Households with hard floors and some rugs want their floors vacuumed and mopped daily without having to handle dirt or dirty water after every run. They need a robot vacuum and mop with a docking station. The station charges the robot, takes its dust, refills its water, and washes and dries its mops. The robot must find its way in dark rooms, pass under furniture and cross door sills. The station stands against a wall in a kitchen or hall. People lift out the water and the collected dust by hand, so neither job may bring a hand near mains parts.

The buyer moulds plastic parts for household appliances and assembles them by hand. Its presses take pieces up to 400 mm across. It buys its motors, sensors and cells complete.

| Need | Target or limit |
|---|---|
| Yearly volume | 60,000 |
| Robot body | at most 400 mm across, 110 mm high |
| Door sill crossed | 20 mm |
| Station with robot docked, cord excluded | at most 400 mm wide, 550 mm deep, 540 mm high |
| Clean water / waste water | 4 L / 3 L |
| Dust held in the station | at least 2.5 L |
| Robot's suction | 10 kPa |
| Cleaning time per charge, quiet setting | 160 min |
| Supply | 230 V, earthed European socket, at most 1,100 W |
| Washing and drying temperature | up to 60 °C |
| Mass, robot and empty station | at most 12 kg |
| Safety | IEC 60335-1 |

## Design

## What the brief loads

Full tanks put 40 N and 30 N on the station. The dust goes into a throwaway bag, so that nobody touches it. With the bag's duct blocked, a 20 kPa emptying motor pulls on the bag door with 187 × 155 mm × 0.020 N/mm² = 580 N; the door's ribs still have to be worked out for that. I estimate the robot at 3.7 kg, or 36 N.

The battery holds 14.4 V × 5.2 Ah = 75 Wh. Over 160 minutes that allows 28 W on average. A 10 kPa blower alone takes 35 W, so the long run belongs to the quiet setting only.

## Stacking the station

Dust and water must leave from under the robot, so it has to stand higher than the room's floor. Wheels at 24 mm leave room for a flat dust duct and a wash basin. Above the bay come the boards and bag, then the tanks, which lift straight off.

| Choice | Taken | Alternative | Why it loses |
|---|---|---|---|
| Tanks | above the bag | beside the bag | At 400 mm width there are 104 mm each side of the 192 mm bag chamber. That would hold the water, but it is where the mains board and supply stand; they would move down among the pumps. |
| Parking slope | 6° | 4° | The ramp's lip moves to (24 − 2.6)/tan 4° = 306 mm ahead of the axle. With 297 mm behind it, the station is 603 mm deep. |
| Emptying | back through the suction mouth | separate port in the bin | A port needs a flap that holds 10 kPa, and a duct past the fan, mop drives and water tank. |
| Mops | two turning discs | one flat pad | Discs scrub themselves on fixed ribs with the robot's own motors. A flat pad needs a moving scrubber in the station. |
| Wheel gear | three stages | two stages | 58.7:1 in two stages needs 92 teeth on 12. At module 0.8 that wheel is 74 mm across, larger than the 70 mm tyre. |
| Mapping | turning lidar | camera under the lid | The turret adds 19 mm of height, but it works in the dark and stays under 110 mm. |

A one-piece floor would be about 490 mm long, too large for the presses. The ramp is therefore separate and drops onto two pegs of the base.

## Keeping wheels, roller and mops on the floor

Each wheel's closed gear case is also its swing arm, with 27° of droop. The spring pulls about 10.5 N at 40 mm from the pivot; the tyre is 61 mm away, so it presses with 7 N. The robot's weight keeps the arms on their upper stops.

The roller sits in a deck that pivots 48 mm ahead of it and floats from 2° down to 6° up, about 5 mm of rise. A silicone bellows slides on a bin seat curved about that pivot, so the air path stays closed.

The mop axles slide 6 mm in their gears against springs. The pads press with about 2.4 N each and leave the remaining weight on the wheels. Nothing lifts them off a rug.

## Torque, axis by axis

| Axis | Needs | Has |
|---|---|---|
| Wheels | ramp: 36 N × sin 6° = 3.8 N, and mop drag: 2 × 2.4 N × 0.8 = 3.8 N, for both wheels together; 20 mm sill: 18 N × √(35² − 15²) mm = 0.57 N m each | 0.3 N m / 0.035 m = 8.6 N each, 82 rpm, 0.3 m/s; the 0.6 N m peak is too close for the sill, so a stronger motor or higher ratio is needed |
| Mops | 2.4 N × 0.8 friction × 0.04 m = 0.08 N m | 0.2 N m at 179 rpm |
| Roller | carpet drag, to be tested | 0.06 N m at 1,350 rpm, 10.3:1 |
| Side brush | bristle drag, to be tested | 0.03 N m, or 0.4 N at 71 mm |

At the wheels' 0.6 N m peak, the last gear mesh carries 0.6/0.0192 = 31 N. Over a 5.5 mm face at module 0.8 and a form factor of 0.3, that is 24 MPa, acceptable for short peaks against a yield of about 40 MPa in moist nylon and 60 MPa in acetal; tooth life is to be tested. The two 6800 bearings are 16.9 mm apart. With 18 N on a tyre whose middle overhangs by 11.3 mm, the nearer one carries 30 N, and at peak torque up to 21 N more from the gear mesh and 29 N from the tyre's pull. Even added up, 80 N is small for a bearing of this size, whose static rating is above 500 N.

Lidar and blower come complete with their own drives.

## Emptying through the roller's mouth

The guard's sole meets a soft seal in the dock. Two valves at the bin's ends open at 11 kPa and let air sweep its floor. They must stay shut against the robot's own 10 kPa, so the margin is only 1 kPa; their maker has to hold the tolerance within it. The duct under the bay is about 44 × 12.6 mm inside; a 32 mm bore leads up to the bag.

## Water above, mains beside

Each tank closes itself when lifted. A pump feeds the refill nozzle or, through the heater, two jets. A dam holds water in the basin, and a second pump returns it to the waste tank, where a float signals three litres.

Mains parts lie behind a bulkhead and under the closed tank deck, so a hand at the bag or the tanks cannot reach them. A closed hood covers the mains board. The emptying motor's exhaust leaves through a sealed cup. Leak holes in the base lie well below the heater.

## Pieces and how they are made

At 60,000 a year moulds suit nearly every shaped piece. Walls are mostly 2 mm in the robot and 2.4 mm in the station, with about 1° of draft, or 0.6° on ribs and deep walls.

| Pieces | Material | Process |
|---|---|---|
| Robot covers, bumper, bin, tanks, ramp | ABS | injection moulding |
| Chassis, turret cap | PC-ABS, for knocks | injection moulding |
| Base, tower, tank deck, bay liner, bag chamber | flame-retardant ABS | injection moulding |
| Gear cases; motor cup | glass-filled nylon; flame-retardant grade | injection moulding |
| 14 gears | acetal running with nylon | injection moulding |
| 5 motor pinions | brass | turning, hobbing |
| 4 hexagon axles | free-cutting steel | sawn bar, drilled, tapped and grooved on a lathe |
| Tyres, roller blades | natural rubber | pressing |
| Bellows, nozzle, keys, caps | silicone | pressing |
| Flat seals, roller lip, mop pads | foam, EPDM, felt | die cutting |
| Dust pipe, fan exhaust, roller core | PVC, ABS | sawn extrusion |
| Leaf springs, contacts, charging plates | stainless steel, bronze, brass | blanking and bending |

Motors, pumps, heaters, sensors, battery, supply, valves, bearings and screws are bought.

## Leads and hoses

The robot's main board lies across the nose with sockets along its edges. Leads run rearward past the wheel wells, with slack at the arms and roller deck. Station hoses are 8 mm outside, on barbs with spring clips.

## Assembly and service

Gear drives, roller deck and caster are built first. Wheel and mop drives enter the chassis from above; caster, deck, battery and bottom cover from below. Fan, tank, sensors and boards follow, then shell and bumper.

In the station, pumps and heaters go into the base, then the liner and tower. Both boards lie open for wiring before the bag chamber covers the control board and the hood closes over the mains.

Users lift out the bin and tanks, unclip the roller guard and pull off the magnetic front panel to reach the bag. The battery unplugs under the bottom cover.

## Verdict on the brief

| Target | Verdict |
|---|---|
| 60,000 a year | suited by process; line rate to be tested |
| Robot 400 × 110 mm | met: at most 355 across, 96 high |
| 20 mm sill | missed: the bumper's edge is 16.5 mm up, and the screw heads and bosses under it only about 14.5 mm; about 14 mm expected at the nose, but the mops behind the wheels rise only 5 mm above them and can catch |
| Station 400 × 550 × 540 mm | met: 358 × 496 × 488; but the cord runs 45 mm behind the tower and keeps it off the wall, so its outlet must turn aside in a recess |
| 4 L / 3 L | met: 43,500 mm² of floor needs 92 mm for 4 L, and the tank is 135 deep; the float trips at 71 mm |
| 2.5 L dust | met: 3 L bag |
| 10 kPa | the blower's rating, with nothing to spare for leaks; at the mouth to be tested, and if it falls short, a stronger blower and later-opening valves are needed |
| 160 min | to be tested; needs an average of 28 W |
| 230 V, 1,100 W | not shown: motor (800 W) and water heater (300 W) together, with the supply's 75 W, would take 1,175 W; an interlock of their relays, not in the model yet, must keep the most to about 875 W |
| 60 °C | to be tested; heaters have thermostats and thermal fuses |
| 12 kg | met by estimate: 10 kg |
| IEC 60335-1 | to be tested |

Besides the changes named above, two misses and a trade-off remain. The low nose costs sill height: before release, the bumper's lowest bosses must rise above 20 mm, with the chassis nose and caster cone matched to them, and the climb has to be tested. The pads drag on rugs unless the user removes them, which means handling dirty pads: before release, the robot needs a lift that raises both mops off a rug and over a sill. The pads hang 1 mm below the wheels, so the axles' 6 mm slide brings them only 5 mm above; room for the lift, with the water tank close over one axle, has to be checked, and its clearance over the pile has to be tested. Neither change is in the model yet: it still has the low bosses and no mop lift. The robot's own water tank is small, about 65 ml by estimate, so it returns often to refill; the buyer has to be asked whether that will do.

design.py (build123d, millimetres) builds the pieces and their assembly, and ends with product, the parts list, where each made piece names the folder of its shop programs. Its other words: bodies: what moves as one, the first standing still; joins: how the copies of a body hold; joints: a tree, each at 0 in the pose drawn; stops: copies that meet at the end of a range; couples: gears, screws, belts and cables; followers: pushed along until they touch; springs: their two ends; cables: drawn only; order: each copy with the way it comes from, and how far; show: about six seconds of the product at work; beside: lies by the product; bends: pressed aside as the other moves; limbs: a latch, tab or flap that bends as part of its piece; yearly: how many are made in a year; spec: the ratings, loads, sizes and flows of such a product; drives: what moves each axis. Part 1 of 5:

FILE: design.py
"""Vacuum and mop robot, parked in its emptying and washing station."""
import math
from functools import cache

from build123d import *


# Moulding practice
WALL, STATION_WALL, PANEL_WALL = 2.0, 2.4, 2.6
DRAFT, RIB_DRAFT = 1.0, 0.6
TINY, SMALL, MEDIUM, LARGE, STOUT = 1.9, 2.2, 2.9, 3.5, 3.9  # thread-forming screws
PILOT = {TINY: 1.45, SMALL: 1.7, MEDIUM: 2.3, LARGE: 2.8, STOUT: 3.1}
CLEAR = {SMALL: 2.6, MEDIUM: 3.4, LARGE: 4.1, STOUT: 4.4}
BOSS = {TINY: 4.4, SMALL: 5.0, MEDIUM: 6.4, LARGE: 7.4}
HEAD = {TINY: 3.6, SMALL: 4.2, MEDIUM: 5.5, LARGE: 6.6, STOUT: 7.4}
MAGNET_D, MAGNET_H = 6, 3
PRESS, GLUE = 0.06, 0.1  # interference of pins and bearings in plastics; play of a glued seat
STRETCH, SQUEEZE = 0.975, 0.6  # a rubber sleeve's bore over its seat; a rubber tube's oversize in its hole
MAGNET_SEAT = MAGNET_D + GLUE
FOAM_RING, FOAM_GAP = 3, 2.1  # the square section of a foam seal, and the gap that it fills

# The robot stands nose down on the station's floor. Its heights count from the plane of its wheels.
SLOPE, AXLE_FLOOR = 6, 24
BODY_R, SHOULDER_R, RIM_R, PLATE_R = 175, 171.5, 162, 158
BELLY, FLOOR, LEDGE, SHOULDER, DECK, TOP = 14, 16, 21, 71, 75, 77
LEDGE_R, NOSE_R = 167, 152
SEAM_SIDE_Y, SEAM_Y, SEAM_KINK_X, SEAM_GAP = -6, -27, 112, 0.5
TURRET_Y, TURRET_R, TURRET_TOP, TURRET_SKIRT, TURRET_SEAT = -28, 39, 96, 89.5, 72
RING_R, POST_R = 45, 35.8
KEYS_Y, KEYS_W, KEYS_D, KEY_X = -116, 56, 19, 12.5
KEY_ROOT = 4  # half the bridge that carries the key strip
STRIP_R, STRIP_BOTTOM, STRIP_TOP, STRIP_END_Y = 177.5, 16.5, 26, -16
BUMPER_END_Y, BUMPER_TRAVEL, BUMPER_SWING, SKIRT_END_Y = -4, 3.5, 0.9, 1
WINDOW_W, WINDOW_H, WINDOW_Z, WINDOW_SEAT_Y, PANE_T = 56, 28, 50, -168, 1.5
SIDE_WINDOW, SIDE_WINDOW_W, SIDE_WINDOW_H = (-42, 52), 28, 27
STRIP_SCREW_ANGLES, STRIP_SCREW_R = (-48, -20, 20, 48), 169.4
GUIDES, NOSE_PIN = ((-98, -125), (98, -125)), (0, -160)
SWITCH_ANGLE, SWITCH_R, SWITCH_Z = 30, 161.8, 28
SWITCH_SIZE, SWITCH_HOLES = (13, 6.5, 5.8), ((-3.25, -1.75), (3.25, -1.75))  # subminiature microswitch
LEVER_ROOT, LEVER_TIP, PLUNGER_X, LEVER_SWING = (-6.2, 3.25), (14, 9), -2.8, 10
LEAF_X, LEAF_Y, LEAF_Z, LEAF_W, LEAF_T, LEAF_ANGLE = 46, -143, 46, 8, 0.4, 37

# Reduction gear of wheels and mops: module, pinion's teeth, wheel's teeth
STAGES = ((0.5, 12, 48), (0.7, 12, 44), (0.8, 12, 48))
ROLLER_STAGES = ((0.5, 12, 66), (0.8, 16, 30))
SHIFT, BACKLASH = 0.35, 0.2
CENTRES = [m * (a + b) / 2 for m, a, b in STAGES]
SECOND_X, FIRST_X, MOTOR_X = CENTRES[2], sum(CENTRES[1:]), sum(CENTRES)
RATIO = math.prod(b / a for _, a, b in STAGES)
CASE_R, CASE_NOSE_R, CASE_H, CASE_T = 23.2, 14.5, 16, 18
CASE_EARS = ((-24.6, 0), (38, 19.2), (38, -19.2))
EYE_Y, EYE_D, PIN_D, END_FLOAT = 20.5, 8, 3, 0.2
AXLE_AF, AXLE_PLAY, AXLE_L, AXLE_STUB, AXLE_TAP, AXLE_DRILL = 6, 0.16, 37.6, 11.8, 7.5, 9.5  # M3 in the stub; the play as moulded, before the bearings squeeze the hub
SOCKET_PLAY = 0.22
CLIP_BORE, CLIP_D, CLIP_T, GROOVE_W = 5, 11, 0.7, 0.75  # DIN 6799
BEARING_BORE, BEARING_D, BEARING_W = 10, 19, 5  # 6800
BEARING_Z, HUB_Z = (-2.7, 14.2), (-4.3, 19.2)  # the bearings of the output gear, and the ends of its hub
GROOVES = (AXLE_STUB - 0.1 - GROOVE_W, AXLE_STUB + HUB_Z[1] - HUB_Z[0] + 0.1)
MOTOR_D, MOTOR_BOSS, MOTOR_SHAFT, MOTOR_SCREW_Y = 27.7, 10, 2.3, 8  # 365 and 385 cans

# Wheels and caster
WHEEL_R, WHEEL_W, WHEEL_X, HUB_R, TREADS = 35, 20, 116, 30.5, 24
ARM_X, ARM_RISE, ARM_DROP = 127.5, 9, 27
SPRING_X, SPRING_ANCHOR_Y, SPRING_D, SPRING_WIRE, SPRING_COILS, SPRING_FREE = 151, 46, 6.2, 0.7, 72, 61
SPRING_TENSION, ANCHOR_RIB, GUARD_TOP = 2, 2.2, WHEEL_R + 10  # the spring's initial tension in N; the rib that ties its post to the wheel well
PEG_L, PEG_END, NECK = 16, 2, 2.2
WELL_X, WELL_Y, GUARD_X = 104.2, 38.2, 151  # inside the walls round a wheel
DROP_SWITCH = (104, -48, 20)  # under the wheel motor, which meets it near the end of the drop
CASTER_Y, CASTER_R, CASTER_W, CASTER_TRAIL, FORK_R, FORK_TOP, SOCKET_TOP = -126, 11, 16, 5, 19, 27, 38

# Roller deck
ROLLER_Y, ROLLER_R, ROLLER_X0, ROLLER_X1 = -5, 20, -89, 58
TUNNEL_R, DECK_X0, DECK_X1, DECK_PIVOT_Y, DECK_SAG, DECK_FLOAT = 21.5, -93.5, 65, -53, 2, 6
DECK_ARMS_X, ROLLER_MOTOR_RISE = (-74, 12), 22
IDLER_X = ROLLER_STAGES[1][0] * sum(ROLLER_STAGES[1][1:]) / 2
ROLLER_MOTOR_X = IDLER_X + ROLLER_STAGES[0][0] * sum(ROLLER_STAGES[0][1:]) / 2
ROLLER_CASE_H, ROLLER_CASE_EARS, ROLLER_MOUNT_R, ROLLER_MOUNT_ANGLES = 14, ((-17.2, 0), (33, 18.2)), 25.5, (50, 92)
SPOUT_W, SPOUT_H, SPOUT_Z, SPOUT_Y, SOLE, DRIVE_SQUARE = 58, 14, 35, 19, 6, 5.3
COLLAR_L, COLLAR_WALL, COLLAR_RAKE = 16, 1.2, 8.5  # the spout's collar, which carries the bellows
SEAT_R, SEAT_W, SEAT_GAP = 91.5, 68.4, 3.5  # the bin's seat for the bellows, curved about the deck's pivot, and its distance from the collar
SLEEVE_H, FLARE_OUT, FLARE_PRESS = 21.2, 3, 0.8  # the bellows' height; how far its lip flares to each side, and reaches past the seat
NOTCH_X, NOTCH_Y = SPOUT_W / 2 + 8, DECK_PIVOT_Y + SEAT_R + 1.5  # the bellows' way through the chassis
LIP_L, LIP_H, LIP_T, LIP_AT = 140, 11, 0.8, (-14, 17.6, 5.8)
CATCHES, CATCH_Z, DECK_STOPS_X = ((-60, -1), (-6, -1), (-42, 1), (42, 1)), 28, (-68, 56)

# Chassis layout
BAY_X, BAY_Y0, BAY_Y1, BAY_ROOF = 84, -58, 27, 55
BATTERY_Y, BATTERY_L, BATTERY_W, CUSHION = -80, 134, 37, (18, 29, 3)
PLUG_ROOM, BATTERY_PLUG, ROLLER_LEAD = (67, 84, -79, -61.4), (77, -69), (-72, -42)
BIN_X, BIN_Y0, BIN_Y1, BIN_TOP, FILTER_X, FILTER_Z, FILTER_H, FILTER_Y1 = 88, 31.5, 69, 71, 52, 52.7, 26, 82.7
AIR_VALVES, AIR_VALVE_D = ((-68.5, 35), (68.5, 35)), 26
GASKET_T, FILTER_GASKET_T, FAN_INLET = 2, 4, 30
MOP_X, MOP_Y, MOP_R, MOP_TURN, MOP_Z, MOP_SEAT, MOP_FLOAT = 62, 100, 60, 14, 4, 19, 6
PAD_T, PAD_HOLE = 5, 26  # hanging free, the pads stand 1 below the wheels
MOP_SPRING_D, MOP_SPRING_WIRE, MOP_SPRING_COILS, MOP_SPRING_FREE, MOP_SPRING_Z = 12.6, 0.6, 3.5, 23.5, 3.4
BRUSH, BRUSH_SEAT, BRUSH_TURN = (-108, -88), 21, 17
FAN_Y, FAN_R, DUCT_X, DUCT_Y0, DUCT_TOP, FAN_EARS = 133, 31, 31, 85, 34, ((-30, 154), (30, 154))
WATER_Z0, WATER_Z1, WATER_FEET, REFILL_X, REFILL_Z = 42, 70.5, ((47, 136), (78, 128)), 70, 58
REFILL_Y, REFILL_D, THROAT_D, OVERFLOW = 149.5, 9.4, 5.4, (59, 136)
FINE_HOSE, OVERFLOW_HOSE = 3.2, 5.5
PUMP_Y, PUMP_FEET, DRIPS = 78.5, ((-23, 78.5), (23, 78.5)), ((-34, 75), (34, 75))
SPEAKER, SPEAKER_D = (101, -84), 24
CONTACT_ANGLE, CONTACT_R, CONTACT_Z, CONTACT_FOOT_Z, CONTACT_WINDOW = 17, 169.4, 44, 30, (22, 14)
LINK_X, LINK_Z = 20, 62  # of the infrared link with the station
VENTS_X = range(-110, -69, 5)
CLIFF_R, CLIFF_ANGLES, REAR_CLIFFS = 158.5, (-12, 12, -57, 57), ((-126, 51), (126, 51))  # four lead the caster and the wheels
SHELL_WELLS = ((-72, -121), (72, -121), (-146, 62), (146, 62), (-106, 123), (106, 123))
COVER_SCREWS = ((-52, -110), (52, -110), (-95, 34), (95, 34))
BOARD_Z, BOARD_T, SPACER_H = 59.5, 1.6, 6
KEY_BOARD_Z = BOARD_Z + BOARD_T + SPACER_H
KEY_POSTS, BOARD_POSTS = ((-30, -116), (30, -116)), ((-82, -88), (82, -88))
LIDAR_FEET, LIDAR_Z = ((-42, -52), (42, -52), (-42, -4), (42, -4)), 64
EYE_POSTS, EYE_Z, WALL_SENSOR = ((-28, -139), (28, -139)), 40, (-157.5, -20, 32)
FRONT_COVER_SCREWS = ((-122, -62), (122, -62), (-62, -48), (62, -48), (-46, -144), (46, -144))
LID_MAGNETS = ((-138, 22), (138, 22), (-20, 142), (20, 142))

# Station
HALF_W, FRONT, BACK, CORNER = 172, 34, 290, 35
MIDDLE = (FRONT + BACK) / 2
BAY_TOP, BAND_TOP, TOWER_TOP, LID_BOTTOM, STATION_TOP = 128, 148, 329, 461, 483
RAMP_Y0, RAMP_Y1, RAMP_X, RAMP_CORNER, TRACK_X, RIDGE_PITCH = -199, -30, 175, 28, 100, 7.5
CASTER_PAD_X, CASTER_PAD_Y = 38, (-142, -100)
FLUTES, FLUTE_PITCH, FLUTE_DEPTH, FLUTE_END, SCOOP_Z = 49, 5.7, 0.7, 178, 272
LIGHT_W, LIGHT_H, LIGHT_Z = 24, 2, 137.5
TANK_X0, TANK_OVER, TANK_TOP, TANK_FOOT_R, LID_OVER = 0.5, 4.5, 466, 3.5, 7
GRIP_X, HANDLE_X, HANDLE_Z, GRIP_HALF, GRIP_FLOOR = 65, 121, 479, 72, 449
CAP, CAP_D, NECK_D, CAP_DISH = (139, -93), 49, 44, 4
RISER_X0, RISER_X1, RISER_TOP, TANK_PORT_X, FLOAT_X = 64, 108, 432, 76, 40
STEM_X, STEM_D, STEM_L, FULL_Z = 97, 20, 84, 402  # the waste tank's float, and the level at three litres
LUG_X, LUG_L, LUG_H, LUG_OUT = 90, 52, 2, 0.8  # the lugs under which a tank's lid snaps
BASE_FLOOR, BAY_R, BASIN_R, BASIN_Z, BASIN_FALL, TRAY_RIM, TRAY_DEPTH = 3.9, 181.5, 62, 21.4, 1, -1.2, 2.5
DAM_Y, DAM_H, KERB_X, KERB_H = 29, 4, 127.5, 6
LEAK_HOLES = ((-90, 170), (90, 170), (-40, 236), (110, 244))
TOWER_FLOOR, TANK_FLOOR = BAY_TOP + STATION_WALL, TOWER_TOP + 2.2
FEET = ((-150, -10), (150, -10), (-110, 272), (110, 272))
LINER_SCREWS = ((-WHEEL_X, 0), (WHEEL_X, 0))
BASE_POSTS = ((-152, 150), (152, 150), (-142, 264), (142, 264))
TOWER_POSTS, POST_JOINT = ((-152, 104), (152, 104), (-116, 268), (116, 268)), 232
STACK, STACK_D, FLOOR_DUCT_W, FLOOR_DUCT_TOP = (60, 246), 36, 48, 18.5
PORT_W, PORT_L = 42, 24
CHOCK_Y, CHOCK_H, GUIDE_ANGLE, GUIDE_R, GUIDE_TOP = -12.4, 2, 55, 174, 66
SPRING_REACH, SPRING_FOOT_Z = 40, 50
SPRAYS, DRAIN, JET_D, NIPPLE_Z = ((-MOP_X, 128), (MOP_X, 128)), (-MOP_X, 46), 1.2, 15
HOSE_D, BARB_D, BARB_L, FITTING_BORE, SOCKET_D = 8, 5.5, 10, 3.8, 7  # all of the station's hose is 8 x 5, on barbed nipples
CLEAN_PUMP, WASTE_PUMP, VALVE, HEATER, DRYER, UNIT_Z = (-112, 200), (-112, 234), (114, 208), (-66, 268), (0, 212), 20
BAG_X, BAG_Y0, BAG_Y1, BAG_Z0, BAG_Z1, BAG_INLET_Z = 96, 48, 174, 154, 314, 272
BAG_EYE, BAG_EYE_D, BAG_EYE_SEAT = (STACK[0] + 19, BAG_INLET_Z - 19), 8, 5  # the sensor that sees the bag's collar
EAR_X, EARS_Y, EAR_Z, EAR_T = 104, (70, 140), 180, 4.4
VACUUM_X, VACUUM_Z, VACUUM_R, CUP_R, CUP_Y1 = -36, 236, 50, 57, 284.6
LOUVRE_D, CUP_SEAL_T, MOTOR_LEAD_Y = 98, 6, 234
BULKHEAD_X, CUP_POST_Y, COVER_H, COVER_EARS = 160, 255, 23, ((6, -55), (0, 55))
PANEL_MAGNETS = ((-104, 190), (104, 190), (-104, 290), (104, 290))
CONTROL, CONTROL_Z, CONTROL_HOLES = (0, 78), 139, ((-55, -28), (55, -28), (-55, 28), (55, 28))
SUPPLY, CORD, POWER, POWER_HOLES = (128, 200), (-60, 142), (-131.5, 206), ((-27, -44), (24, -44), (-27, 44), (10, 44))
HOSE_WAY, TANK_SPRUE = (-4, 200), (86, 40)


# ---------------------------------------------------------------- outlines and features
ALONG_Y = Plane(origin=(0, 0, 0), x_dir=(1, 0, 0), z_dir=(0, -1, 0))  # sketch (x, z); heights run toward the front
ALONG_X = Plane.YZ  # sketch (y, z); heights run along x
ROBOT = Pos(0, 0, AXLE_FLOOR) * Rot(SLOPE, 0, 0)
ON_SLOPE = Plane(ROBOT)


def tan(degrees):
    return math.tan(math.radians(degrees))


def polar(r, degrees, centre=(0, 0)):
    return centre[0] + r * math.cos(math.radians(degrees)), centre[1] + r * math.sin(math.radians(degrees))


def spot(place, *point):
    return tuple((place * Pos(*point)).position)


def slope_z(y):
    return AXLE_FLOOR + y * tan(SLOPE)


def disc(d, *places):
    with BuildSketch() as outline:
        with Locations(*(places or [(0, 0)])):
            Circle(d / 2)
    return outline.sketch


def rect(x0, x1, y0, y1, r=0):
    with BuildSketch() as outline:
        with Locations(((x0 + x1) / 2, (y0 + y1) / 2)):
            RectangleRounded(abs(x1 - x0), abs(y1 - y0), r) if r else Rectangle(abs(x1 - x0), abs(y1 - y0))
    return outline.sketch


def pads(w, h, *places, r=0):
    with BuildSketch() as outline:
        with Locations(*(places or [(0, 0)])):
            RectangleRounded(w, h, r) if r else Rectangle(w, h)
    return outline.sketch


def poly(points, r=0):
    """A polygon; r is one corner radius for all, or one for each corner."""
    area = sum(a[0] * b[1] - a[1] * b[0] for a, b in zip(points, [*points[1:], points[0]]))
    with BuildSketch() as outline:
        Polygon(*(points if area > 0 else points[::-1]), align=None)
        for point, radius in zip(points, r if isinstance(r, tuple) else [r] * len(points)):
            if radius:
                fillet(outline.vertices().sort_by_distance(point)[0], radius)
    return outline.sketch


def slot(a, b, w):
    with BuildSketch() as outline:
        SlotCenterPoint(((a[0] + b[0]) / 2, (a[1] + b[1]) / 2), b, w)
    return outline.sketch


def hexagon(across_flats):
    with BuildSketch() as outline:
        RegularPolygon(across_flats / 2, 6, major_radius=False)
    return outline.sketch


def pear(r0, x1, r1, x0=0):
    """Two circles on the x axis with their common tangents."""
    a = math.degrees(math.acos((r0 - r1) / (x1 - x0)))
    with BuildSketch() as outline:
        with BuildLine():
            ThreePointArc(polar(r0, a, (x0, 0)), (x0 - r0, 0), polar(r0, -a, (x0, 0)))
            Line(polar(r0, -a, (x0, 0)), polar(r1, -a, (x1, 0)))
            ThreePointArc(polar(r1, -a, (x1, 0)), (x1 + r1, 0), polar(r1, a, (x1, 0)))
            Line(polar(r1, a, (x1, 0)), polar(r0, a, (x0, 0)))
        make_face()
    return outline.sketch


def teeth(module, count, shift=0.0, gap_first=False):
    """Involute teeth of 20 degrees. A tooth, or a gap, points along x."""
    pitch, pressure = module * count / 2, math.radians(20)
    base, tip, root = pitch * math.cos(pressure), pitch + module * (1 + shift), pitch - module * (1.25 - shift)
    involute = lambda a: math.tan(a) - a
    thick = (math.pi / 2 + 2 * shift * math.tan(pressure) - BACKLASH / 2) / count + involute(pressure)
    half = lambda r: math.degrees(thick - involute(math.acos(min(base / r, 1))))
    radii, step = (root, (max(root, base) + tip) / 2, tip), 360 / count
    with BuildLine() as tooth:
        ThreePointArc(*(polar(r, -half(r)) for r in radii))
        Line(polar(tip, -half(tip)), polar(tip, half(tip)))
        ThreePointArc(*(polar(r, half(r)) for r in radii[::-1]))
        Line(polar(root, half(root)), polar(root, step - half(root)))
    return Face(Wire([edge.rotate(Axis.Z, step * (k + gap_first / 2)) for k in range(count) for edge in tooth.edges()]))


def drafted(outline, z0, z1, draft=DRAFT, on=Plane.XY):
    """An outline, or a list of them, drawn from z0 to z1, its sides leaning in by the draft."""
    way, solids = on.z_dir * math.copysign(1, z1 - z0), []
    for face in [f for one in (outline if isinstance(outline, list) else [outline]) for f in (on.offset(z0) * one).faces()]:
        solid = Solid.extrude(face, way * abs(z1 - z0))
        if draft:
            sides = [f for f in solid.faces() if abs(f.normal_at().dot(way)) < 0.5]
            solid = solid.draft(sides, Plane(on.offset(z0).origin, z_dir=way), draft)
        solids.append(solid)
    return solids


def boss(outline, z0, z1, draft=DRAFT, on=Plane.XY):
    add(drafted(outline, z0, z1, draft, on))


def pocket(outline, z0, z1, draft=DRAFT, on=Plane.XY):
    add(drafted(outline, z0, z1, draft, on), mode=Mode.SUBTRACT)


def trim(outline, z0, z1, draft=0, on=Plane.XY):
    add(drafted(outline, z0, z1, draft, on), mode=Mode.INTERSECT)


def holes(d, places, z0, z1, on=Plane.XY):
    pocket(disc(d, *places), z0, z1, 0, on)


def pilots(screw, places, z0, z1, on=Plane.XY):
    """Pilot holes from their mouths at z0; the deep ones narrow."""
    deep = abs(z1 - z0) > 5.4 * PILOT[screw]
    pocket(disc(PILOT[screw] + 0.05 * deep, *places), z0, z1, RIB_DRAFT * deep, on)


def turned(profile, r=0, at=(0, 0), on=Plane.XY):
    """The solid of a profile of (radius, height) points."""
    return on * Pos(*at) * Solid.revolve((Plane.XZ * poly(profile, r)).face(), 360, Axis.Z)


def screw_bosses(places, z0, z1, screw, on=Plane.XY):
    """Short bosses that stand on a wall at z0, with a pilot hole down to it."""
    boss(disc(BOSS[screw], *places), z1, z0, -DRAFT, on)
    pilots(screw, places, z1, z0, on)


def pillars(places, z0, z1, screw, wall=WALL):
    """Tall bosses on a wall whose far side is z0: cored from there, with a pilot hole through the top."""
    up = math.copysign(1, z1 - z0)
    boss(disc(BOSS[screw] + 0.6, *places), z1, z0 + up * wall, -RIB_DRAFT)
    pocket(disc(BOSS[screw] - 2.6, *places), z1 - up * 3 * screw, z0 - up, -RIB_DRAFT)
    pilots(screw, places, z1, z1 - up * (3 * screw + 1))


def wells(places, z0, z1, bore, hole, wall=WALL):
    """Tubes open at z0, with a floor at z1 that has a hole."""
    up = math.copysign(1, z1 - z0)
    boss(disc(bore + 3.6, *places), z1, z0 + up * wall, -RIB_DRAFT)
    pocket(disc(bore, *places), z1 - up * WALL, z0 - up, -RIB_DRAFT)
    holes(hole, places, z0, z1)


def strip(path, t, radius):
    """The section of a strip bent along a path of points, with this inner radius."""
    points = [Vector(*p) for p in path]
    ways = [(b - a).normalized() for a, b in zip(points, points[1:])]
    left, right = [], []
    for point, a, b in zip(points, [ways[0], *ways], [*ways, ways[-1]]):
        across = Vector(-(a + b).Y, (a + b).X) * (t / 2 / (1 + a.dot(b)))
        turn = round(a.cross(b).Z, 6)
        left.append((tuple(point + across)[:2], turn and radius + t * (turn < 0)))
        right.append((tuple(point - across)[:2], turn and radius + t * (turn > 0)))
    corners = left + right[::-1]
    return poly([p for p, _ in corners], tuple(r for _, r in corners))


# ---------------------------------------------------------------- robot: skin
STRIP_SCREWS = [polar(STRIP_SCREW_R, a - 90) for a in STRIP_SCREW_ANGLES]
TURRET_POSTS = [polar(POST_R, 45 + 90 * k, (0, TURRET_Y)) for k in range(4)]
SKIRT_END = ((SKIRT_END_Y + 3, LEDGE), (SKIRT_END_Y, TOP))
CLIFFS = [Rot(0, 0, a) * Pos(0, -CLIFF_R, LEDGE - FLOOR) for a in CLIFF_ANGLES] + [Pos(x, y, 0) for x, y in REAR_CLIFFS]
CONTACTS = [Rot(0, 0, -s * CONTACT_ANGLE) * Pos(0, CONTACT_R, 0) for s in (-1, 1)]
LINKS = ((-LINK_X, LINK_Z), (LINK_X, LINK_Z))


def flank_r(z):
    return BODY_R - (BODY_R - SHOULDER_R) * (z - LEDGE) / (SHOULDER - LEDGE)


def front_half(y):
    return rect(-2 * BODY_R, 2 * BODY_R, -2 * BODY_R, y)


def window_outline(grow=0.0):
    return pads(WINDOW_W + 2 * grow, WINDOW_H + 2 * grow, (0, WINDOW_Z), r=5 + grow)


def window_recess():
    return drafted(window_outline(), -WINDOW_SEAT_Y, BODY_R + 2, -15, ALONG_Y)


def side_window():
    return drafted(pads(SIDE_WINDOW_W - 2, SIDE_WINDOW_H - 2, SIDE_WINDOW, r=4), -RIM_R + 4, -BODY_R - 2, -12, ALONG_X)


def make_bumper():
    lip = TOP - 0.5
    with BuildPart() as bumper:
        add(turned([(flank_r(STRIP_TOP) - 2.2, STRIP_TOP), (flank_r(STRIP_TOP), STRIP_TOP), (SHOULDER_R, SHOULDER), (RIM_R, lip),
                    (RIM_R, lip - 2.2), (SHOULDER_R - 2.1, SHOULDER - 1.3)], (0, 0, 2, 0, 0, 1)))
        trim(poly([(-2 * BODY_R, 0), (BUMPER_END_Y - 1, 0), (BUMPER_END_Y, TOP), (-2 * BODY_R, TOP)]), -BODY_R - 1, BODY_R + 1, on=ALONG_X)
        behind = drafted(window_outline(3), BODY_R - 2, -WINDOW_SEAT_Y - WALL, DRAFT, ALONG_Y)[0]
        add(behind & turned([(0, LEDGE), (BODY_R - 1, LEDGE), (SHOULDER_R - 1, SHOULDER), (0, SHOULDER)]))
        add(window_recess(), mode=Mode.SUBTRACT)
        pocket(window_outline(-3), -WINDOW_SEAT_Y, RIM_R, 0, ALONG_Y)
        add(side_window(), mode=Mode.SUBTRACT)
        for angle, place in zip(STRIP_SCREW_ANGLES, STRIP_SCREWS):  # bosses for the strip
            boss(disc(BOSS[SMALL], place) + slot(place, polar(BODY_R - 2.4, angle - 90), 2), STRIP_TOP + 8, STRIP_TOP)
        holes(PILOT[SMALL], STRIP_SCREWS, STRIP_TOP, STRIP_TOP + 7)
    return bumper.part


def make_bumper_strip():
    flange = STRIP_BOTTOM + WALL
    with BuildPart() as band:
        add(turned([(NOSE_R + 4, STRIP_BOTTOM), (STRIP_R - 1.5, STRIP_BOTTOM), (STRIP_R - 0.1, STRIP_TOP - 4), (STRIP_R, STRIP_TOP),
                    (STRIP_R - 3.6, STRIP_TOP), (STRIP_R - 3.8, flange), (NOSE_R + 4, flange)], (0, 1.5, 0, 0, 0, 1, 0)))
        trim(front_half(STRIP_END_Y), STRIP_TOP, STRIP_BOTTOM, 3)
        pocket(disc(2 * LEDGE_R + 9) - front_half(-107), STRIP_BOTTOM, flange, 0)  # room for the wheel wells and the side brush
        boss(disc(BOSS[SMALL] + 0.4, *STRIP_SCREWS), flange, STRIP_TOP)
        pocket(disc(CLEAR[SMALL], *STRIP_SCREWS), STRIP_BOTTOM, STRIP_TOP, -RIB_DRAFT)
        pocket([Rot(0, 0, a) * pads(22, 18, (0, 1 - CLIFF_R), r=2) for a in CLIFF_ANGLES], STRIP_BOTTOM, flange, 0)  # room for the cliff sensors
        boss(disc(BOSS[SMALL], *GUIDES, NOSE_PIN), flange, LEDGE + 0.3)  # pins that run in the chassis
        boss(disc(BOSS[SMALL], *GUIDES), STRIP_BOTTOM, STRIP_BOTTOM - WALL)
        holes(PILOT[SMALL], GUIDES, STRIP_BOTTOM - WALL, STRIP_TOP)
    return band.part


def make_front_window():
    with BuildPart() as pane:
        boss(pads(WINDOW_W - 0.4, WINDOW_H - 0.4, r=4.8), 0, PANE_T, 0)
    return pane.part


def bin_outline(grow):
    return poly([(-BIN_X - grow, BIN_Y0 - grow), (BIN_X + grow, BIN_Y0 - grow), (BIN_X + grow, BIN_Y1 + WALL + grow), (FILTER_X + WALL + grow, BIN_Y1 + WALL + grow),
                 (FILTER_X + WALL + grow, FILTER_Y1 + grow), (-FILTER_X - WALL - grow, FILTER_Y1 + grow), (-FILTER_X - WALL - grow, BIN_Y1 + WALL + grow), (-BIN_X - grow, BIN_Y1 + WALL + grow)], 1.5)


def rear_openings():
    """Exhaust vents, contact windows, refill hole and the windows of the infrared link."""
    outline = pads(2.4, 20, *[(x, WINDOW_Z) for x in VENTS_X], r=1.1) + pads(*CONTACT_WINDOW, *[(place.position.X, CONTACT_Z) for place in CONTACTS], r=2)
    return drafted(outline + disc(15, (REFILL_X, REFILL_Z)), -BODY_R - 2, -125, RIB_DRAFT, ALONG_Y) + drafted(disc(8 + GLUE, *LINKS), -BODY_R - 2, -RIM_R, 0, ALONG_Y)


def make_upper_shell():
    under, turret = DECK - WALL, (0, TURRET_Y)
    with BuildPart() as shell:
        add(turned([(BODY_R - 2.1, LEDGE), (BODY_R, LEDGE), (SHOULDER_R, SHOULDER), (RIM_R, TOP - 0.5), (PLATE_R + 1.2, TOP - 0.5), (PLATE_R + 1, DECK),
                    (PLATE_R - 1, DECK), (PLATE_R - 1, under), (RIM_R + 2, under), (SHOULDER_R - 2.1, SHOULDER - 1.3)], (0, 0, 2, 0, 0, 0, 0, 0, 0, 1)))
        trim(poly([*SKIRT_END, (2 * BODY_R, TOP), (2 * BODY_R, LEDGE)]), -BODY_R - 1, BODY_R + 1, on=ALONG_X)
        boss(disc(2 * PLATE_R), under, DECK, 0)
        boss(disc(2 * RING_R, turret), DECK, TOP, 3)
        boss(disc(2 * TURRET_R + 5, turret), under, TURRET_SEAT - WALL, 3)
        pocket(disc(2 * TURRET_R + 1.2, turret), TOP, TURRET_SEAT, 3)
        holes(2 * POST_R - 7, [turret], TURRET_SEAT - WALL, TURRET_SEAT)
        holes(CLEAR[SMALL], TURRET_POSTS, TURRET_SEAT - WALL, TURRET_SEAT)
        pocket(bin_outline(1.2), under, DECK, 0)
        key_seat = pads(KEYS_W + 6, KEYS_D + 6, (0, KEYS_Y), r=KEYS_D / 2 + 2.9)
        pocket(key_seat, DECK, DECK - 1, 0)
        pocket(key_seat - pads(2 * KEY_ROOT, 2 * KEYS_D, (0, KEYS_Y)), under, DECK, 0)  # each end of the key strip dips through a window
        wells(FRONT_COVER_SCREWS, DECK, DECK - 8, BOSS[SMALL] + 0.6, CLEAR[SMALL])
        screw_bosses(SHELL_WELLS, under, under - 9, MEDIUM)
        boss(disc(MAGNET_D + 6.6, *LID_MAGNETS), under, DECK - 2 * MAGNET_H - 1.4)
        pocket(disc(MAGNET_D + 3.2, *LID_MAGNETS), DECK, DECK - MAGNET_H, 0)
        holes(MAGNET_SEAT, LID_MAGNETS, DECK, DECK - 2 * MAGNET_H)
        boss(pads(CASE_T, 2.4, *[(s * (ARM_X + CASE_T / 2), 0) for s in (-1, 1)]), under, WHEEL_R + CASE_R, RIB_DRAFT)  # stops of the wheel arms
        for s in (-1, 1):  # the wheel wells' upper walls: before the tyre, and over the arm
            boss(rect(s * (WELL_X - 2.7), s * (ARM_X - 0.6), -WELL_Y - 2, -WELL_Y - 0.4), under, WHEEL_R + 25, RIB_DRAFT)
            boss(rect(s * (ARM_X - 0.2), s * (ARM_X + 1.4), -WELL_Y - 2, WELL_Y - 0.4), under, WHEEL_R + CASE_R + 5.3, RIB_DRAFT)
            boss(rect(s * (ARM_X - 1), s * ARM_X, -WELL_Y - 2, -WELL_Y - 0.4), under, WHEEL_R + CASE_R + 5.3, 0)
        add(rear_openings(), mode=Mode.SUBTRACT)
    return shell.part


def top_plate(side):
    """The outline of the top plate before (-1) or behind (1) the cranked seam."""
    gap, far = side * SEAM_GAP / 2, PLATE_R + 10
    rise = (SEAM_SIDE_Y - SEAM_Y) * (far - SEAM_KINK_X) / (PLATE_R - SEAM_KINK_X)
    seam = [(-far, SEAM_Y + rise + gap), (-SEAM_KINK_X, SEAM_Y + gap), (SEAM_KINK_X, SEAM_Y + gap), (far, SEAM_Y + rise + gap)]
    return (poly([*seam, (far, side * far), (-far, side * far)], (0, 20, 20, 0, 0, 0)) & disc(2 * PLATE_R)) - disc(2 * RING_R + 2, (0, TURRET_Y))


def make_front_cover():
    with BuildPart() as cover:
        boss(top_plate(-1), DECK, TOP, 5)
        pocket(slot((-(KEYS_W - KEYS_D) / 2, KEYS_Y), ((KEYS_W - KEYS_D) / 2, KEYS_Y), KEYS_D + 0.6), TOP, DECK, 3)
        screw_bosses(FRONT_COVER_SCREWS, DECK, DECK - 6, SMALL)
    return cover.part


def make_bin_lid():
    with BuildPart() as lid:
        boss(top_plate(1), DECK, TOP, 5)
        pocket(pads(30, 8, (0, PLATE_R), r=3), DECK, TOP, 0)  # finger notch
        boss(disc(MAGNET_D + 2.6, *LID_MAGNETS), DECK, DECK - MAGNET_H + 0.2, 0)
        holes(MAGNET_SEAT, LID_MAGNETS, DECK - MAGNET_H, DECK)
    return lid.part


def make_turret_cap():
    crown, bevel, posts = TURRET_TOP - 2.2, 1.4, [polar(POST_R, 45 + 90 * k) for k in range(4)]
    half = [(5, TURRET_SKIRT), (5, TURRET_SKIRT - 0.2), (1, TURRET_SKIRT - 0.2), (1, TURRET_SKIRT - 4)]
    blend = poly(half + [(-y, z) for y, z in half[::-1]], (0, 0, 3.5, 0, 0, 3.5, 0, 0))
    rim = turned([(TURRET_R - 1.8, TURRET_SKIRT - 4), (TURRET_R - 0.8, TURRET_SKIRT - 4), (TURRET_R - 0.7, TURRET_SKIRT), (TURRET_R - 1.8, TURRET_SKIRT)])
    with BuildPart() as cap:
        add(turned([(0, TURRET_TOP), (TURRET_R - 6.4, TURRET_TOP), (TURRET_R - 6, TURRET_TOP - 0.4), (TURRET_R - 5.6, TURRET_TOP), (TURRET_R - 0.2, TURRET_TOP - bevel), (TURRET_R, TURRET_SKIRT),
                    (TURRET_R - 1.8, TURRET_SKIRT), (TURRET_R - 2, crown - bevel + 0.4), (TURRET_R - 6, crown), (0, crown)], (0, 0, 0, 0, 0.8, 0, 0, 0, 0, 0)))
        add([Rot(0, 0, 45 + 90 * k) * post for post in drafted(slot((POST_R - 0.6, 0), (POST_R + 0.6, 0), 4.4), crown + 0.2, TURRET_SEAT, RIB_DRAFT) for k in range(4)])
        add([Rot(0, 0, 45 + 90 * k) * (drafted(blend, 0, TURRET_R, 0, ALONG_X)[0] & Rot(0, 0, 90) * rim) for k in range(4)])  # the posts flare into the skirt
        pilots(SMALL, posts, TURRET_SEAT, TURRET_SEAT + 12)
    return cap.part


def make_key_strip():
    ends = (-(KEYS_W - KEYS_D) / 2, 0), ((KEYS_W - KEYS_D) / 2, 0)
    with BuildPart() as keys:
        boss(slot(*ends, KEYS_D + 5), DECK - 1, DECK, 0)  # flange, trapped under the front cover
        boss(slot(*ends, KEYS_D), DECK, TOP + 0.3, 3)
        fillet(keys.faces().sort_by(Axis.Z)[-1].edges(), 0.5)
        pocket(slot(*ends, KEYS_D - 3), DECK - 1, TOP - 1.2, 3)
        boss(disc(4, (-KEY_X, 0), (KEY_X, 0)), TOP - 1.2, KEY_BOARD_Z + BOARD_T + 5.2, 3)  # pips on the 5 mm switches
    return keys.part


# ---------------------------------------------------------------- robot: chassis
def arm_place(side):
    way = polar(1, 180 - ARM_RISE)
    return Location(Plane((side * ARM_X, 0, WHEEL_R), (0, *way), (side, 0, 0)))


def mop_place(side):
    x, y = polar(1, -MOP_TURN)
    return Location(Plane((side * MOP_X, MOP_Y, MOP_SEAT + CASE_T), (side * x, y, 0), (0, 0, -1)))


ROLLER_CASE = Location(Plane((DECK_X1, ROLLER_Y, ROLLER_R), (0, *polar(1, 180 - ROLLER_MOTOR_RISE)), (1, 0, 0)))
PIVOT = spot(arm_place(1), MOTOR_X, EYE_Y, 0)[1:]
SPRING_EYE = spot(arm_place(1), MOTOR_X, -EYE_Y, 0)[1:]
MOP_SCREWS = [spot(mop_place(s), MOTOR_X, y, 0)[:2] for s in (-1, 1) for y in (-EYE_Y, EYE_Y)]
BRUSH_SCREWS = [(BRUSH[0] + x, BRUSH[1]) for x in (-8.5, 8.5)]
BUMPER_SWITCHES = [Pos(*polar(SWITCH_R, s * SWITCH_ANGLE - 90), SWITCH_Z) * Rot(0, 0, 180 + s * SWITCH_ANGLE) for s in (-1, 1)]
SWITCH_SCREWS = [spot(switch, *hole, 0)[:2] for switch in BUMPER_SWITCHES for hole in SWITCH_HOLES]
DROP_SWITCHES = [(s * DROP_SWITCH[0], DROP_SWITCH[1]) for s in (-1, 1)]
CONTACT_FEET = [spot(place, 0, -7, 0)[:2] for place in CONTACTS]
SPEAKER_GRILLE = [polar(r, 360 * k / count, SPEAKER) for r, count in ((0, 1), (4.3, 6), (8.5, 12)) for k in range(count)]
DECK_RIBS_X = (DECK_ARMS_X[0] - 3.1, DECK_ARMS_X[1] + 3.1)


def drop_stop_y():
    """Where the dropped arm's lower edge crosses the height of the ledge."""
    a = math.degrees(math.acos((CASE_R - CASE_NOSE_R) / MOTOR_X))
    dropped = Pos(0, *PIVOT) * Rot(-ARM_DROP, 0, 0) * Pos(0, -PIVOT[0], -PIVOT[1]) * arm_place(1)
    (_, y0, z0), (_, y1, z1) = spot(dropped, *polar(CASE_R, a), 0), spot(dropped, *polar(CASE_NOSE_R, a, (MOTOR_X, 0)), 0)
    return y0 + (y1 - y0) * (LEDGE - z0) / (z1 - z0)


def wheel_opening(side, grow=0.0):
    inner, arm, outer, half = WELL_X + 0.2, ARM_X - 0.4, GUARD_X - 0.2, WELL_Y - 0.2
    front = PIVOT[0] - 8 if grow else drop_stop_y()
    points = [(inner - grow, half + grow), (inner - grow, -half - grow), (arm - grow, -half - grow), (arm - grow, front), (outer + grow, front), (outer + grow, half + grow)]
    return poly([(side * x, y) for x, y in points])


def well_walls(side):
    """Outline and top of the walls round a wheel: up to the shell inside and behind, lower round the arm, and under the motor."""
    corners = lambda *points: poly([(side * x, y) for x, y in points])
    return ((corners((WELL_X, 4 - WELL_Y), (WELL_X, WELL_Y), (ARM_X + 1.4, WELL_Y), (ARM_X + 1.4, WELL_Y + 2.2), (WELL_X - 2.2, WELL_Y + 2.2), (WELL_X - 2.2, 4 - WELL_Y)), DECK - WALL - 0.2),
            (corners((ARM_X, WELL_Y), (GUARD_X, WELL_Y), (GUARD_X, -30), (GUARD_X + 1.8, -30), (GUARD_X + 1.8, WELL_Y + 2.2), (ARM_X, WELL_Y + 2.2)), GUARD_TOP),
            (corners((WELL_X, 6 - WELL_Y), (WELL_X - 2.2, 6 - WELL_Y), (WELL_X - 2.2, -WELL_Y - 1.8), (ARM_X - 0.8, -WELL_Y - 1.8), (ARM_X - 0.8, -WELL_Y), (WELL_X, -WELL_Y)), LEDGE + 5))


def roller_bay(grow=0.0):
    x, wide, step = BAY_X + grow, WHEEL_X - WHEEL_W / 2 - 5.4 + grow, ROLLER_Y - 26 - grow
    return poly([(-x, BAY_Y0 - grow), (x, BAY_Y0 - grow), (x, BAY_Y1 + grow), (-wide, BAY_Y1 + grow), (-wide, step), (-x, step)], 2 + grow)


def suction_notch():
    return drafted(rect(-NOTCH_X, NOTCH_X, BAY_Y1 - 6, NOTCH_Y), BELLY, BAY_ROOF, 3)


def battery_window():
    """The way of the main board's lead into the room of the battery's plug."""
    return drafted(pads(10, 13, (PLUG_ROOM[1], BATTERY_PLUG[1] - 1)), BAY_ROOF - 8, BAY_ROOF + 3, -3)


def pivot_holes(side):
    """The holes of the arm's pivot and of the spring's anchor pin."""
    return (drafted(disc(PIN_D - PRESS, PIVOT), side * (ARM_X - 3.5), side * (BODY_R + 2), 0, ALONG_X)
            + drafted(disc(PILOT[STOUT], (SPRING_ANCHOR_Y, SPRING_EYE[1])), side * (SPRING_X + PEG_END - PEG_L - 1), side * (BODY_R + 2), 0, ALONG_X))


def leaf_holes():
    return drafted(disc(PILOT[SMALL], (-LEAF_X, LEAF_Z), (LEAF_X, LEAF_Z)), -LEAF_Y - 7.5, -LEAF_Y + 2, 0, ALONG_Y)

def make_chassis():
    rear = lambda r, y: disc(2 * r) - front_half(y)
    battery = lambda grow: pads(BATTERY_L + 1.2 + 2 * grow, BATTERY_W + 1.2 + 2 * grow, (0, BATTERY_Y), r=0.8 + grow) + rect(PLUG_ROOM[0] - 4, PLUG_ROOM[1] + grow, PLUG_ROOM[2] - grow, PLUG_ROOM[3] + grow)
    sides, start = (-1, 1), SKIRT_END[0][0]
    with BuildPart() as chassis:
        boss(disc(2 * LEDGE_R) + rear(BODY_R, start), LEDGE - WALL, LEDGE, 0)
        boss(disc(2 * NOSE_R) + rear(BODY_R - 2, start + 1), LEDGE - WALL, BELLY, 35)
        pocket(disc(2 * NOSE_R - 2) + rear(BODY_R - 3, start + 2), LEDGE, FLOOR, 35)
        # The bumper slides on its nose pin and swings about it; the two outer pins stop in their windows
        pocket([*[slot((x, y), (x, y + BUMPER_TRAVEL), BOSS[SMALL] + 5) for x, y in STRIP_SCREWS], slot(NOSE_PIN, (0, NOSE_PIN[1] + BUMPER_TRAVEL), BOSS[SMALL] + 0.3),
                pads(BOSS[SMALL] + 1.6, BOSS[SMALL] + BUMPER_TRAVEL, *[(x, y + BUMPER_TRAVEL / 2) for x, y in GUIDES], r=2)], LEDGE - WALL, LEDGE, 0)
        tip, heel = -NOSE_R - 0.2, CASTER_Y - FORK_R - 1.5
        skid = poly([(tip, LEDGE - WALL), (tip, STRIP_BOTTOM + 0.3), (heel, BELLY + 0.1), (heel, LEDGE - WALL)])
        add(drafted(skid, -3, 3, 0, ALONG_X)[0] & drafted(rect(-1.2, 1.2, -BODY_R, 0), LEDGE - WALL, BELLY)[0])  # lifts the nose onto a sill
        # Housings of battery, roller deck, caster and side brush, all open below
        add(drafted(battery(2.2) + roller_bay(2.2), BELLY, BAY_ROOF + WALL, RIB_DRAFT) + drafted(disc(2 * FORK_R + 6, (0, CASTER_Y)), LEDGE - WALL, FORK_TOP + WALL + 0.2)
            + drafted(disc(2 * FORK_R + 6, (0, CASTER_Y)) & disc(2 * NOSE_R - 10), FLOOR, LEDGE - WALL, 0) + drafted(disc(29.4, BRUSH), BRUSH_SEAT, FLOOR) + drafted(disc(10, (0, CASTER_Y)), FORK_TOP + 1, SOCKET_TOP)
            + drafted([wheel_opening(s, 2.4) for s in sides], LEDGE, BELLY))
        add(drafted([battery(0), roller_bay()], BELLY, BAY_ROOF, RIB_DRAFT) + drafted(disc(2 * FORK_R + 2, (0, CASTER_Y)), BELLY, FORK_TOP + 0.2) + drafted(disc(25, BRUSH), BELLY, BRUSH_SEAT - WALL)
            + drafted([wheel_opening(s) for s in sides], LEDGE, BELLY, -DRAFT) + drafted(pads(CASE_T + END_FLOAT, 11, *[(s * (ARM_X + CASE_T / 2), PIVOT[0]) for s in sides]), LEDGE, BELLY, -DRAFT) + suction_notch() + battery_window(), mode=Mode.SUBTRACT)
        # Lugs of the wheel arms, walls of the wheel wells, guides of the bin, bearings of the deck, posts of the leaf springs
        add([solid for s in sides for x in (ARM_X - END_FLOAT / 2 - 1.2, ARM_X + CASE_T + END_FLOAT / 2 + 1.5) for solid in drafted(pads(2.4 + 0.6 * (x > ARM_X), 9, (s * x, PIVOT[0])), LEDGE, PIVOT[1] + 3.4, RIB_DRAFT)]
            + [solid for s in sides for outline, top in well_walls(s) for solid in drafted(outline, LEDGE, top, RIB_DRAFT)]
            + drafted(pads(2.2, 20, *[(s * (BIN_X + 1.4), BIN_Y0 + 20) for s in sides]), FLOOR, WHEEL_R + 5, RIB_DRAFT)
            + drafted(pads(3.2, 12, *[(x, DECK_PIVOT_Y - 0.8) for x in DECK_RIBS_X]), BAY_ROOF, BELLY, RIB_DRAFT)
            + drafted(pads(7, 9.6, *[(s * LEAF_X, LEAF_Y + 4.53) for s in sides]), FLOOR, LEAF_Z + 3.6, RIB_DRAFT) + drafted(disc(SPEAKER_D + 3.8, SPEAKER) - disc(SPEAKER_D + 0.2, SPEAKER), FLOOR, FLOOR + 3, 0))
        add([solid for x in DECK_RIBS_X for solid in drafted(poly([(DECK_PIVOT_Y + y, z) for y, z in ((-2.3, BELLY), (2.3, BELLY), (2.12, ROLLER_R + 2.12), (-2.12, ROLLER_R + 2.12))], (0, 0, 2, 2)), x - 2, x + 2, 0, ALONG_X)]
            + drafted(pads(3.6, 6, *[(s * LEAF_X, LEAF_Y + 4.53) for s in sides]), BELLY, LEAF_Z - 3, RIB_DRAFT) + leaf_holes(), mode=Mode.SUBTRACT)
        mop_feet = MOP_SCREWS + [spot(mop_place(s), -CASE_R + 4, 9, 0)[:2] for s in sides]
        boss(disc(HEAD[STOUT] + 4, *mop_feet[:4]) + disc(3, *mop_feet[4:]), MOP_SEAT, FLOOR, -DRAFT)  # seats of the mop drives
        pocket(disc(HEAD[STOUT] + 0.6, *MOP_SCREWS), MOP_SEAT - WALL, BELLY, -DRAFT)
        inside_wall = turned([(0, FLOOR), (BODY_R - 5.5, FLOOR), (BODY_R - 2.5, LEDGE), (0, LEDGE)])
        add(drafted(disc(23, (REFILL_X, REFILL_Y)) - disc(20, (REFILL_X, REFILL_Y)), FLOOR, LEDGE - 1)[0] & inside_wall)  # drips from the refill valve run out onto the mop
        wells(SHELL_WELLS, BELLY, DECK - WALL - 9, HEAD[MEDIUM] + 1.1, CLEAR[MEDIUM])
        wells(WATER_FEET, BELLY, WATER_Z0 - 8, HEAD[MEDIUM] + 1.1, CLEAR[MEDIUM])
        pillars(KEY_POSTS + BOARD_POSTS, BELLY, BOARD_Z, MEDIUM)
        pillars(EYE_POSTS, BELLY, EYE_Z, MEDIUM)
        pillars(CONTACT_FEET, BELLY, CONTACT_FOOT_Z, MEDIUM)
        # Cradles of the drop switches, and the ribs that hold the bin against its gasket
        long, high, thick = SWITCH_SIZE
        add(drafted(pads(long, 1.6, *[(x, y + s * (thick / 2 + 0.85)) for x, y in DROP_SWITCHES for s in sides]), FLOOR, LEDGE, 0) + drafted(pads(long, thick + 1, *DROP_SWITCHES), FLOOR, DROP_SWITCH[2] - high / 2, 0)
            + [solid for s in sides for solid in drafted(poly([(BAY_Y1 + 1, FLOOR), (BIN_Y0 - 0.05, FLOOR), (BIN_Y0 - 0.1, BAY_ROOF - 7), (BAY_Y1 + 1, BAY_ROOF)]), s * 60, s * 61.6, 0, ALONG_X)])
        anchors = [(s * (SPRING_X - 9), SPRING_ANCHOR_Y) for s in sides]
        add(drafted(pads(9, 6.6, *anchors, r=2), SPRING_EYE[1] + 3.6, FLOOR, -RIB_DRAFT) + drafted([rect(x - ANCHOR_RIB / 2, x + ANCHOR_RIB / 2, WELL_Y + 1, y - 2.5) for x, y in anchors], FLOOR, GUARD_TOP, RIB_DRAFT)
            + [solid for places, z0, z1, screw in ((COVER_SCREWS, FLOOR, FLOOR + 7, MEDIUM), (PUMP_FEET, FLOOR, FLOOR + 7, SMALL), (LIDAR_FEET, BAY_ROOF + WALL, LIDAR_Z, MEDIUM),
                                                   (SWITCH_SCREWS, LEDGE, SWITCH_Z, TINY), ([WALL_SENSOR[:2]], LEDGE, WALL_SENSOR[2], MEDIUM)) for solid in drafted(disc(BOSS[screw], *places), z1, z0, -DRAFT)])
        through = [(6.2, [(0, CASTER_Y)], SOCKET_TOP), (7.4, [BRUSH], LEDGE), (3.3, BRUSH_SCREWS, LEDGE), (FINE_HOSE, DRIPS, FLOOR), (OVERFLOW_HOSE, [OVERFLOW], FLOOR), (CLEAR[MEDIUM], FAN_EARS, FLOOR),
                   (CLEAR[STOUT], MOP_SCREWS, MOP_SEAT), (MOP_SPRING_D + 4, [(s * MOP_X, MOP_Y) for s in sides], FLOOR), (5, [(REFILL_X, REFILL_Y - 6)], FLOOR),
                   (PILOT[MEDIUM], COVER_SCREWS, FLOOR + 7), (2.8, SPEAKER_GRILLE, FLOOR)]
        blind = [(PILOT[SMALL], PUMP_FEET, FLOOR, FLOOR + 7), (PILOT[MEDIUM], LIDAR_FEET, BAY_ROOF, LIDAR_Z), (PILOT[TINY], SWITCH_SCREWS, LEDGE - 1, SWITCH_Z),
                 (PILOT[MEDIUM], [WALL_SENSOR[:2]], LEDGE, WALL_SENSOR[2]), (10, [ROLLER_LEAD], BAY_ROOF, BAY_ROOF + WALL)]
        add([solid for d, places, z in through for solid in drafted(disc(d, *places), BELLY, z, 0)] + [solid for d, places, z0, z1 in blind for solid in drafted(disc(d, *places), z0, z1, 0)]
            + drafted(pads(5.6, 3.2, *anchors, r=1), SPRING_EYE[1] - 3.6, BELLY, -RIB_DRAFT) + pivot_holes(-1) + pivot_holes(1) + [place * drafted(pads(14, 8), BELLY, FLOOR, 0)[0] for place in CLIFFS], mode=Mode.SUBTRACT)
    return chassis.part


def make_bottom_cover():
    side, front = WHEEL_X - WHEEL_W / 2 - 2.5, CASTER_Y - 6  # the caster has lifted the nose before a sill reaches this edge
    rear = [(side, 40), (88, 40), (80, BIN_Y0 - 1), (NOTCH_X + 9, BIN_Y0 - 1), (NOTCH_X + 1, NOTCH_Y + 1)]
    plan = disc(2 * NOSE_R - 10) & poly([(-side, -72), (-92, -72), (-92, front), (side, front), *rear, *[(-x, y) for x, y in rear[::-1]]])
    with BuildPart() as cover:
        boss(plan, BELLY, BELLY - WALL, 10)
        pocket([poly([(-side + 3.3, -31), (-66, -34), (-66, -46), (BAY_X - 0.5, -46), (BAY_X - 0.5, 22.6), (-side + 3.3, 22.6)]), slot((0, CASTER_Y), (0, -BODY_R), 2 * FORK_R + 3),
                *[slot(well, (1.1 * well[0], 1.1 * well[1]), 9) for well in SHELL_WELLS[:2]], disc(CLEAR[MEDIUM], *COVER_SCREWS), pads(SPEAKER_D, SPEAKER_D, SPEAKER, r=6)], BELLY, BELLY - WALL, 0)
        boss(pads(2, 3.8, *[(x, DECK_PIVOT_Y) for x in DECK_RIBS_X]), BELLY, ROLLER_R - 2.12)  # close the deck's bearings
        boss(pads(8, 2, *[(x, 24.5) for x in DECK_STOPS_X]), BELLY, ROLLER_R - (25.5 - DECK_PIVOT_Y) * tan(DECK_SAG))  # off the floor, the deck hangs on these
        boss(pads(1.4, BATTERY_W - 4, *[(x, BATTERY_Y) for x in (-50, 0, 50)]), BELLY, FLOOR, 0)  # carry the battery
    return cover.part


def leaf_path():
    y = LEAF_Y - LEAF_T / 2
    knee = polar(flank_r(LEAF_Z + LEAF_W / 2) - 2.2, LEAF_ANGLE - 90)
    return [(LEAF_X - 5, y), (LEAF_X + 9, y), knee, polar(7, 60, knee)]


def make_leaf_spring():
    with BuildPart() as leaf:
        boss(strip(leaf_path(), LEAF_T, 2), -LEAF_W / 2, LEAF_W / 2, 0)
        holes(CLEAR[SMALL], [(LEAF_X, 0)], -LEAF_Y - 1, -LEAF_Y + 1, ALONG_Y)
    return leaf.part


CONTACT_T, PLATE_W, DOCK_SPRING_W = 0.5, 24, 7
PLATE_PATH = [(-13, CONTACT_T / 2), (CONTACT_T / 2, CONTACT_T / 2), (CONTACT_T / 2, CONTACT_Z - CONTACT_FOOT_Z + 8)]


def make_charging_plate():
    with BuildPart() as plate:
        boss(strip(PLATE_PATH, CONTACT_T, 0.5), -PLATE_W / 2, PLATE_W / 2, 0, ALONG_X)
        holes(CLEAR[MEDIUM], [(0, -7)], -1, 1)
    return plate.part


# ---------------------------------------------------------------- robot: reduction gears
def bearing_housing(z, outward):
    """The seat of a 6800 bearing, which goes in from the gears' side and stops on its outer ring."""
    near = z + BEARING_W * (outward < 0)
    far = near + outward * BEARING_W
    r = (BEARING_D - PRESS) / 2
    return ([(0, near), (r + 2, near), (r + 2, near + outward * 2.3), (r + 1.85, far + outward * 1.5), (0, far + outward * 1.5)],
            [(0, near), (r + 0.3, near), (r, near + outward * 0.3), (r, far), (r - 1.5, far), (r - 1.5, far + outward * 1.5), (0, far + outward * 1.5)])


def case_outline(inset=0.0):
    return pear(CASE_R - inset, MOTOR_X, CASE_NOSE_R - inset)


def case_lugs():
    """An eye is a wheel arm's pivot over its whole length, or takes a spring peg or a mop drive's screw."""
    eyes = [(MOTOR_X, s * EYE_Y) for s in (-1, 1)]
    return case_outline() + disc(BOSS[SMALL] + 0.4, *CASE_EARS) + disc(EYE_D, *eyes) + pads(2.6, 2 * EYE_Y, (MOTOR_X, 0)), eyes


def motor_seat(x):
    pocket(disc(MOTOR_BOSS + 0.1, (x, 0)) + disc(2.8, (x, -MOTOR_SCREW_Y), (x, MOTOR_SCREW_Y)), 0, WALL, 0)


def make_gear_case():
    outline, eyes = case_lugs()
    housing, seat = bearing_housing(BEARING_Z[0], -1)
    pins = [(SECOND_X, 0), (FIRST_X, 0)]
    with BuildPart() as case:
        boss(outline, CASE_H, 0, RIB_DRAFT)
        pocket(case_outline(WALL), CASE_H, WALL, RIB_DRAFT)
        add([turned(housing), *drafted(disc(6, *pins), WALL, 2.8, 0)])
        add([turned(seat), *drafted(disc(PIN_D, *pins), 1, 3, 0), *drafted(disc(PILOT[STOUT], *eyes), 0, CASE_H, 0), *drafted(disc(PILOT[SMALL], *CASE_EARS), 7, CASE_H, 0)], mode=Mode.SUBTRACT)
        pocket(disc(PILOT[SMALL] + 0.5, *CASE_EARS), 0, CASE_H - 6.5)
        motor_seat(MOTOR_X)
    return case.part


def make_gear_lid():
    outline, eyes = case_lugs()
    housing, seat = bearing_housing(BEARING_Z[1], 1)
    pins = [(SECOND_X, 0), (FIRST_X, 0)]
    with BuildPart() as lid:
        boss(outline, CASE_H, CASE_T, 3)
        boss(case_outline(WALL + 0.1) - case_outline(WALL + 1.5), CASE_H, CASE_H - 1.5, 4)  # register
        add([turned(housing), *drafted(disc(6, *pins), 13.7, CASE_H, 0)])
        add([turned(seat), *drafted(disc(PIN_D + 0.04, *pins), 13, CASE_T - 0.9, 0), *drafted(disc(PILOT[STOUT], *eyes) + disc(CLEAR[SMALL], *CASE_EARS), CASE_H, CASE_T, 0)], mode=Mode.SUBTRACT)
    return lid.part


def pinion_teeth(stage):
    return teeth(stage[0], stage[1], SHIFT)


def wheel_teeth(stage):
    return teeth(stage[0], stage[2], -SHIFT, gap_first=True)


PINION_L, PINION_BORE = 5, round(MOTOR_SHAFT - 0.01, 2)


def make_pinion():
    with BuildPart() as pinion:
        boss(pinion_teeth(STAGES[0]), 0, PINION_L, 0)
        holes(PINION_BORE, [(0, 0)], 0, PINION_L)
    return pinion.part


def web(r0, r1, z0, z1):
    """Grooves on both faces of a gear wheel leave a web of even thickness."""
    depth = (z1 - z0 - 2.2) / 2
    return [turned([(r0, z), (r1, z), (r1 - 0.2, z + way * depth), (r0 + 0.2, z + way * depth)]) for z, way in ((z0, 1), (z1, -1))]


def make_first_gear():
    with BuildPart() as gear:
        add(drafted(wheel_teeth(STAGES[0]), 3, 6.5, 0) + drafted(pinion_teeth(STAGES[1]), 6.5, 13.5, 0))
        add(web(5.6, 9.6, 3, 6.5) + drafted(disc(PIN_D + 0.1), 3, 13.5, 0), mode=Mode.SUBTRACT)
    return gear.part


def make_second_gear():
    with BuildPart() as gear:
        add(drafted(pinion_teeth(STAGES[2]), 3, 9, 0) + drafted(wheel_teeth(STAGES[1]), 9, 13.5, 0))
        add(web(6.2, 12.4, 9, 13.5) + drafted(disc(PIN_D + 0.1), 3, 13.5, 0), mode=Mode.SUBTRACT)
    return gear.part


def make_output_gear():
    (z0, z1), r = BEARING_Z, (BEARING_BORE + PRESS) / 2
    hub = [(0, HUB_Z[0]), (r - 0.4, HUB_Z[0]), (r - 0.3, z0), (r, z0 + 0.3), (r, z0 + BEARING_W + 0.1), (r + 1, z0 + BEARING_W + 0.1), (r + 1, 8.5), (r + 0.9, z1 - 0.1), (r, z1 - 0.1), (r, z1 + BEARING_W - 0.3), (r - 0.3, z1 + BEARING_W), (0, z1 + BEARING_W)]
    with BuildPart() as gear:
        add([*drafted(wheel_teeth(STAGES[2]), 3, 8.5, 0), turned(hub)])
        socket = hexagon(AXLE_AF + SOCKET_PLAY)
        add(web(r + 1.2, 16, 3, 8.5) + drafted(socket, 7, HUB_Z[0], -RIB_DRAFT) + drafted(socket, 7, HUB_Z[1], -RIB_DRAFT), mode=Mode.SUBTRACT)
        boss(disc(1.4, *[polar((AXLE_AF + AXLE_PLAY + 1.4) / 2, a) for a in range(30, 360, 60)]), *HUB_Z, 0)  # straight ribs in the drafted socket guide the axle from end to end
    return gear.part
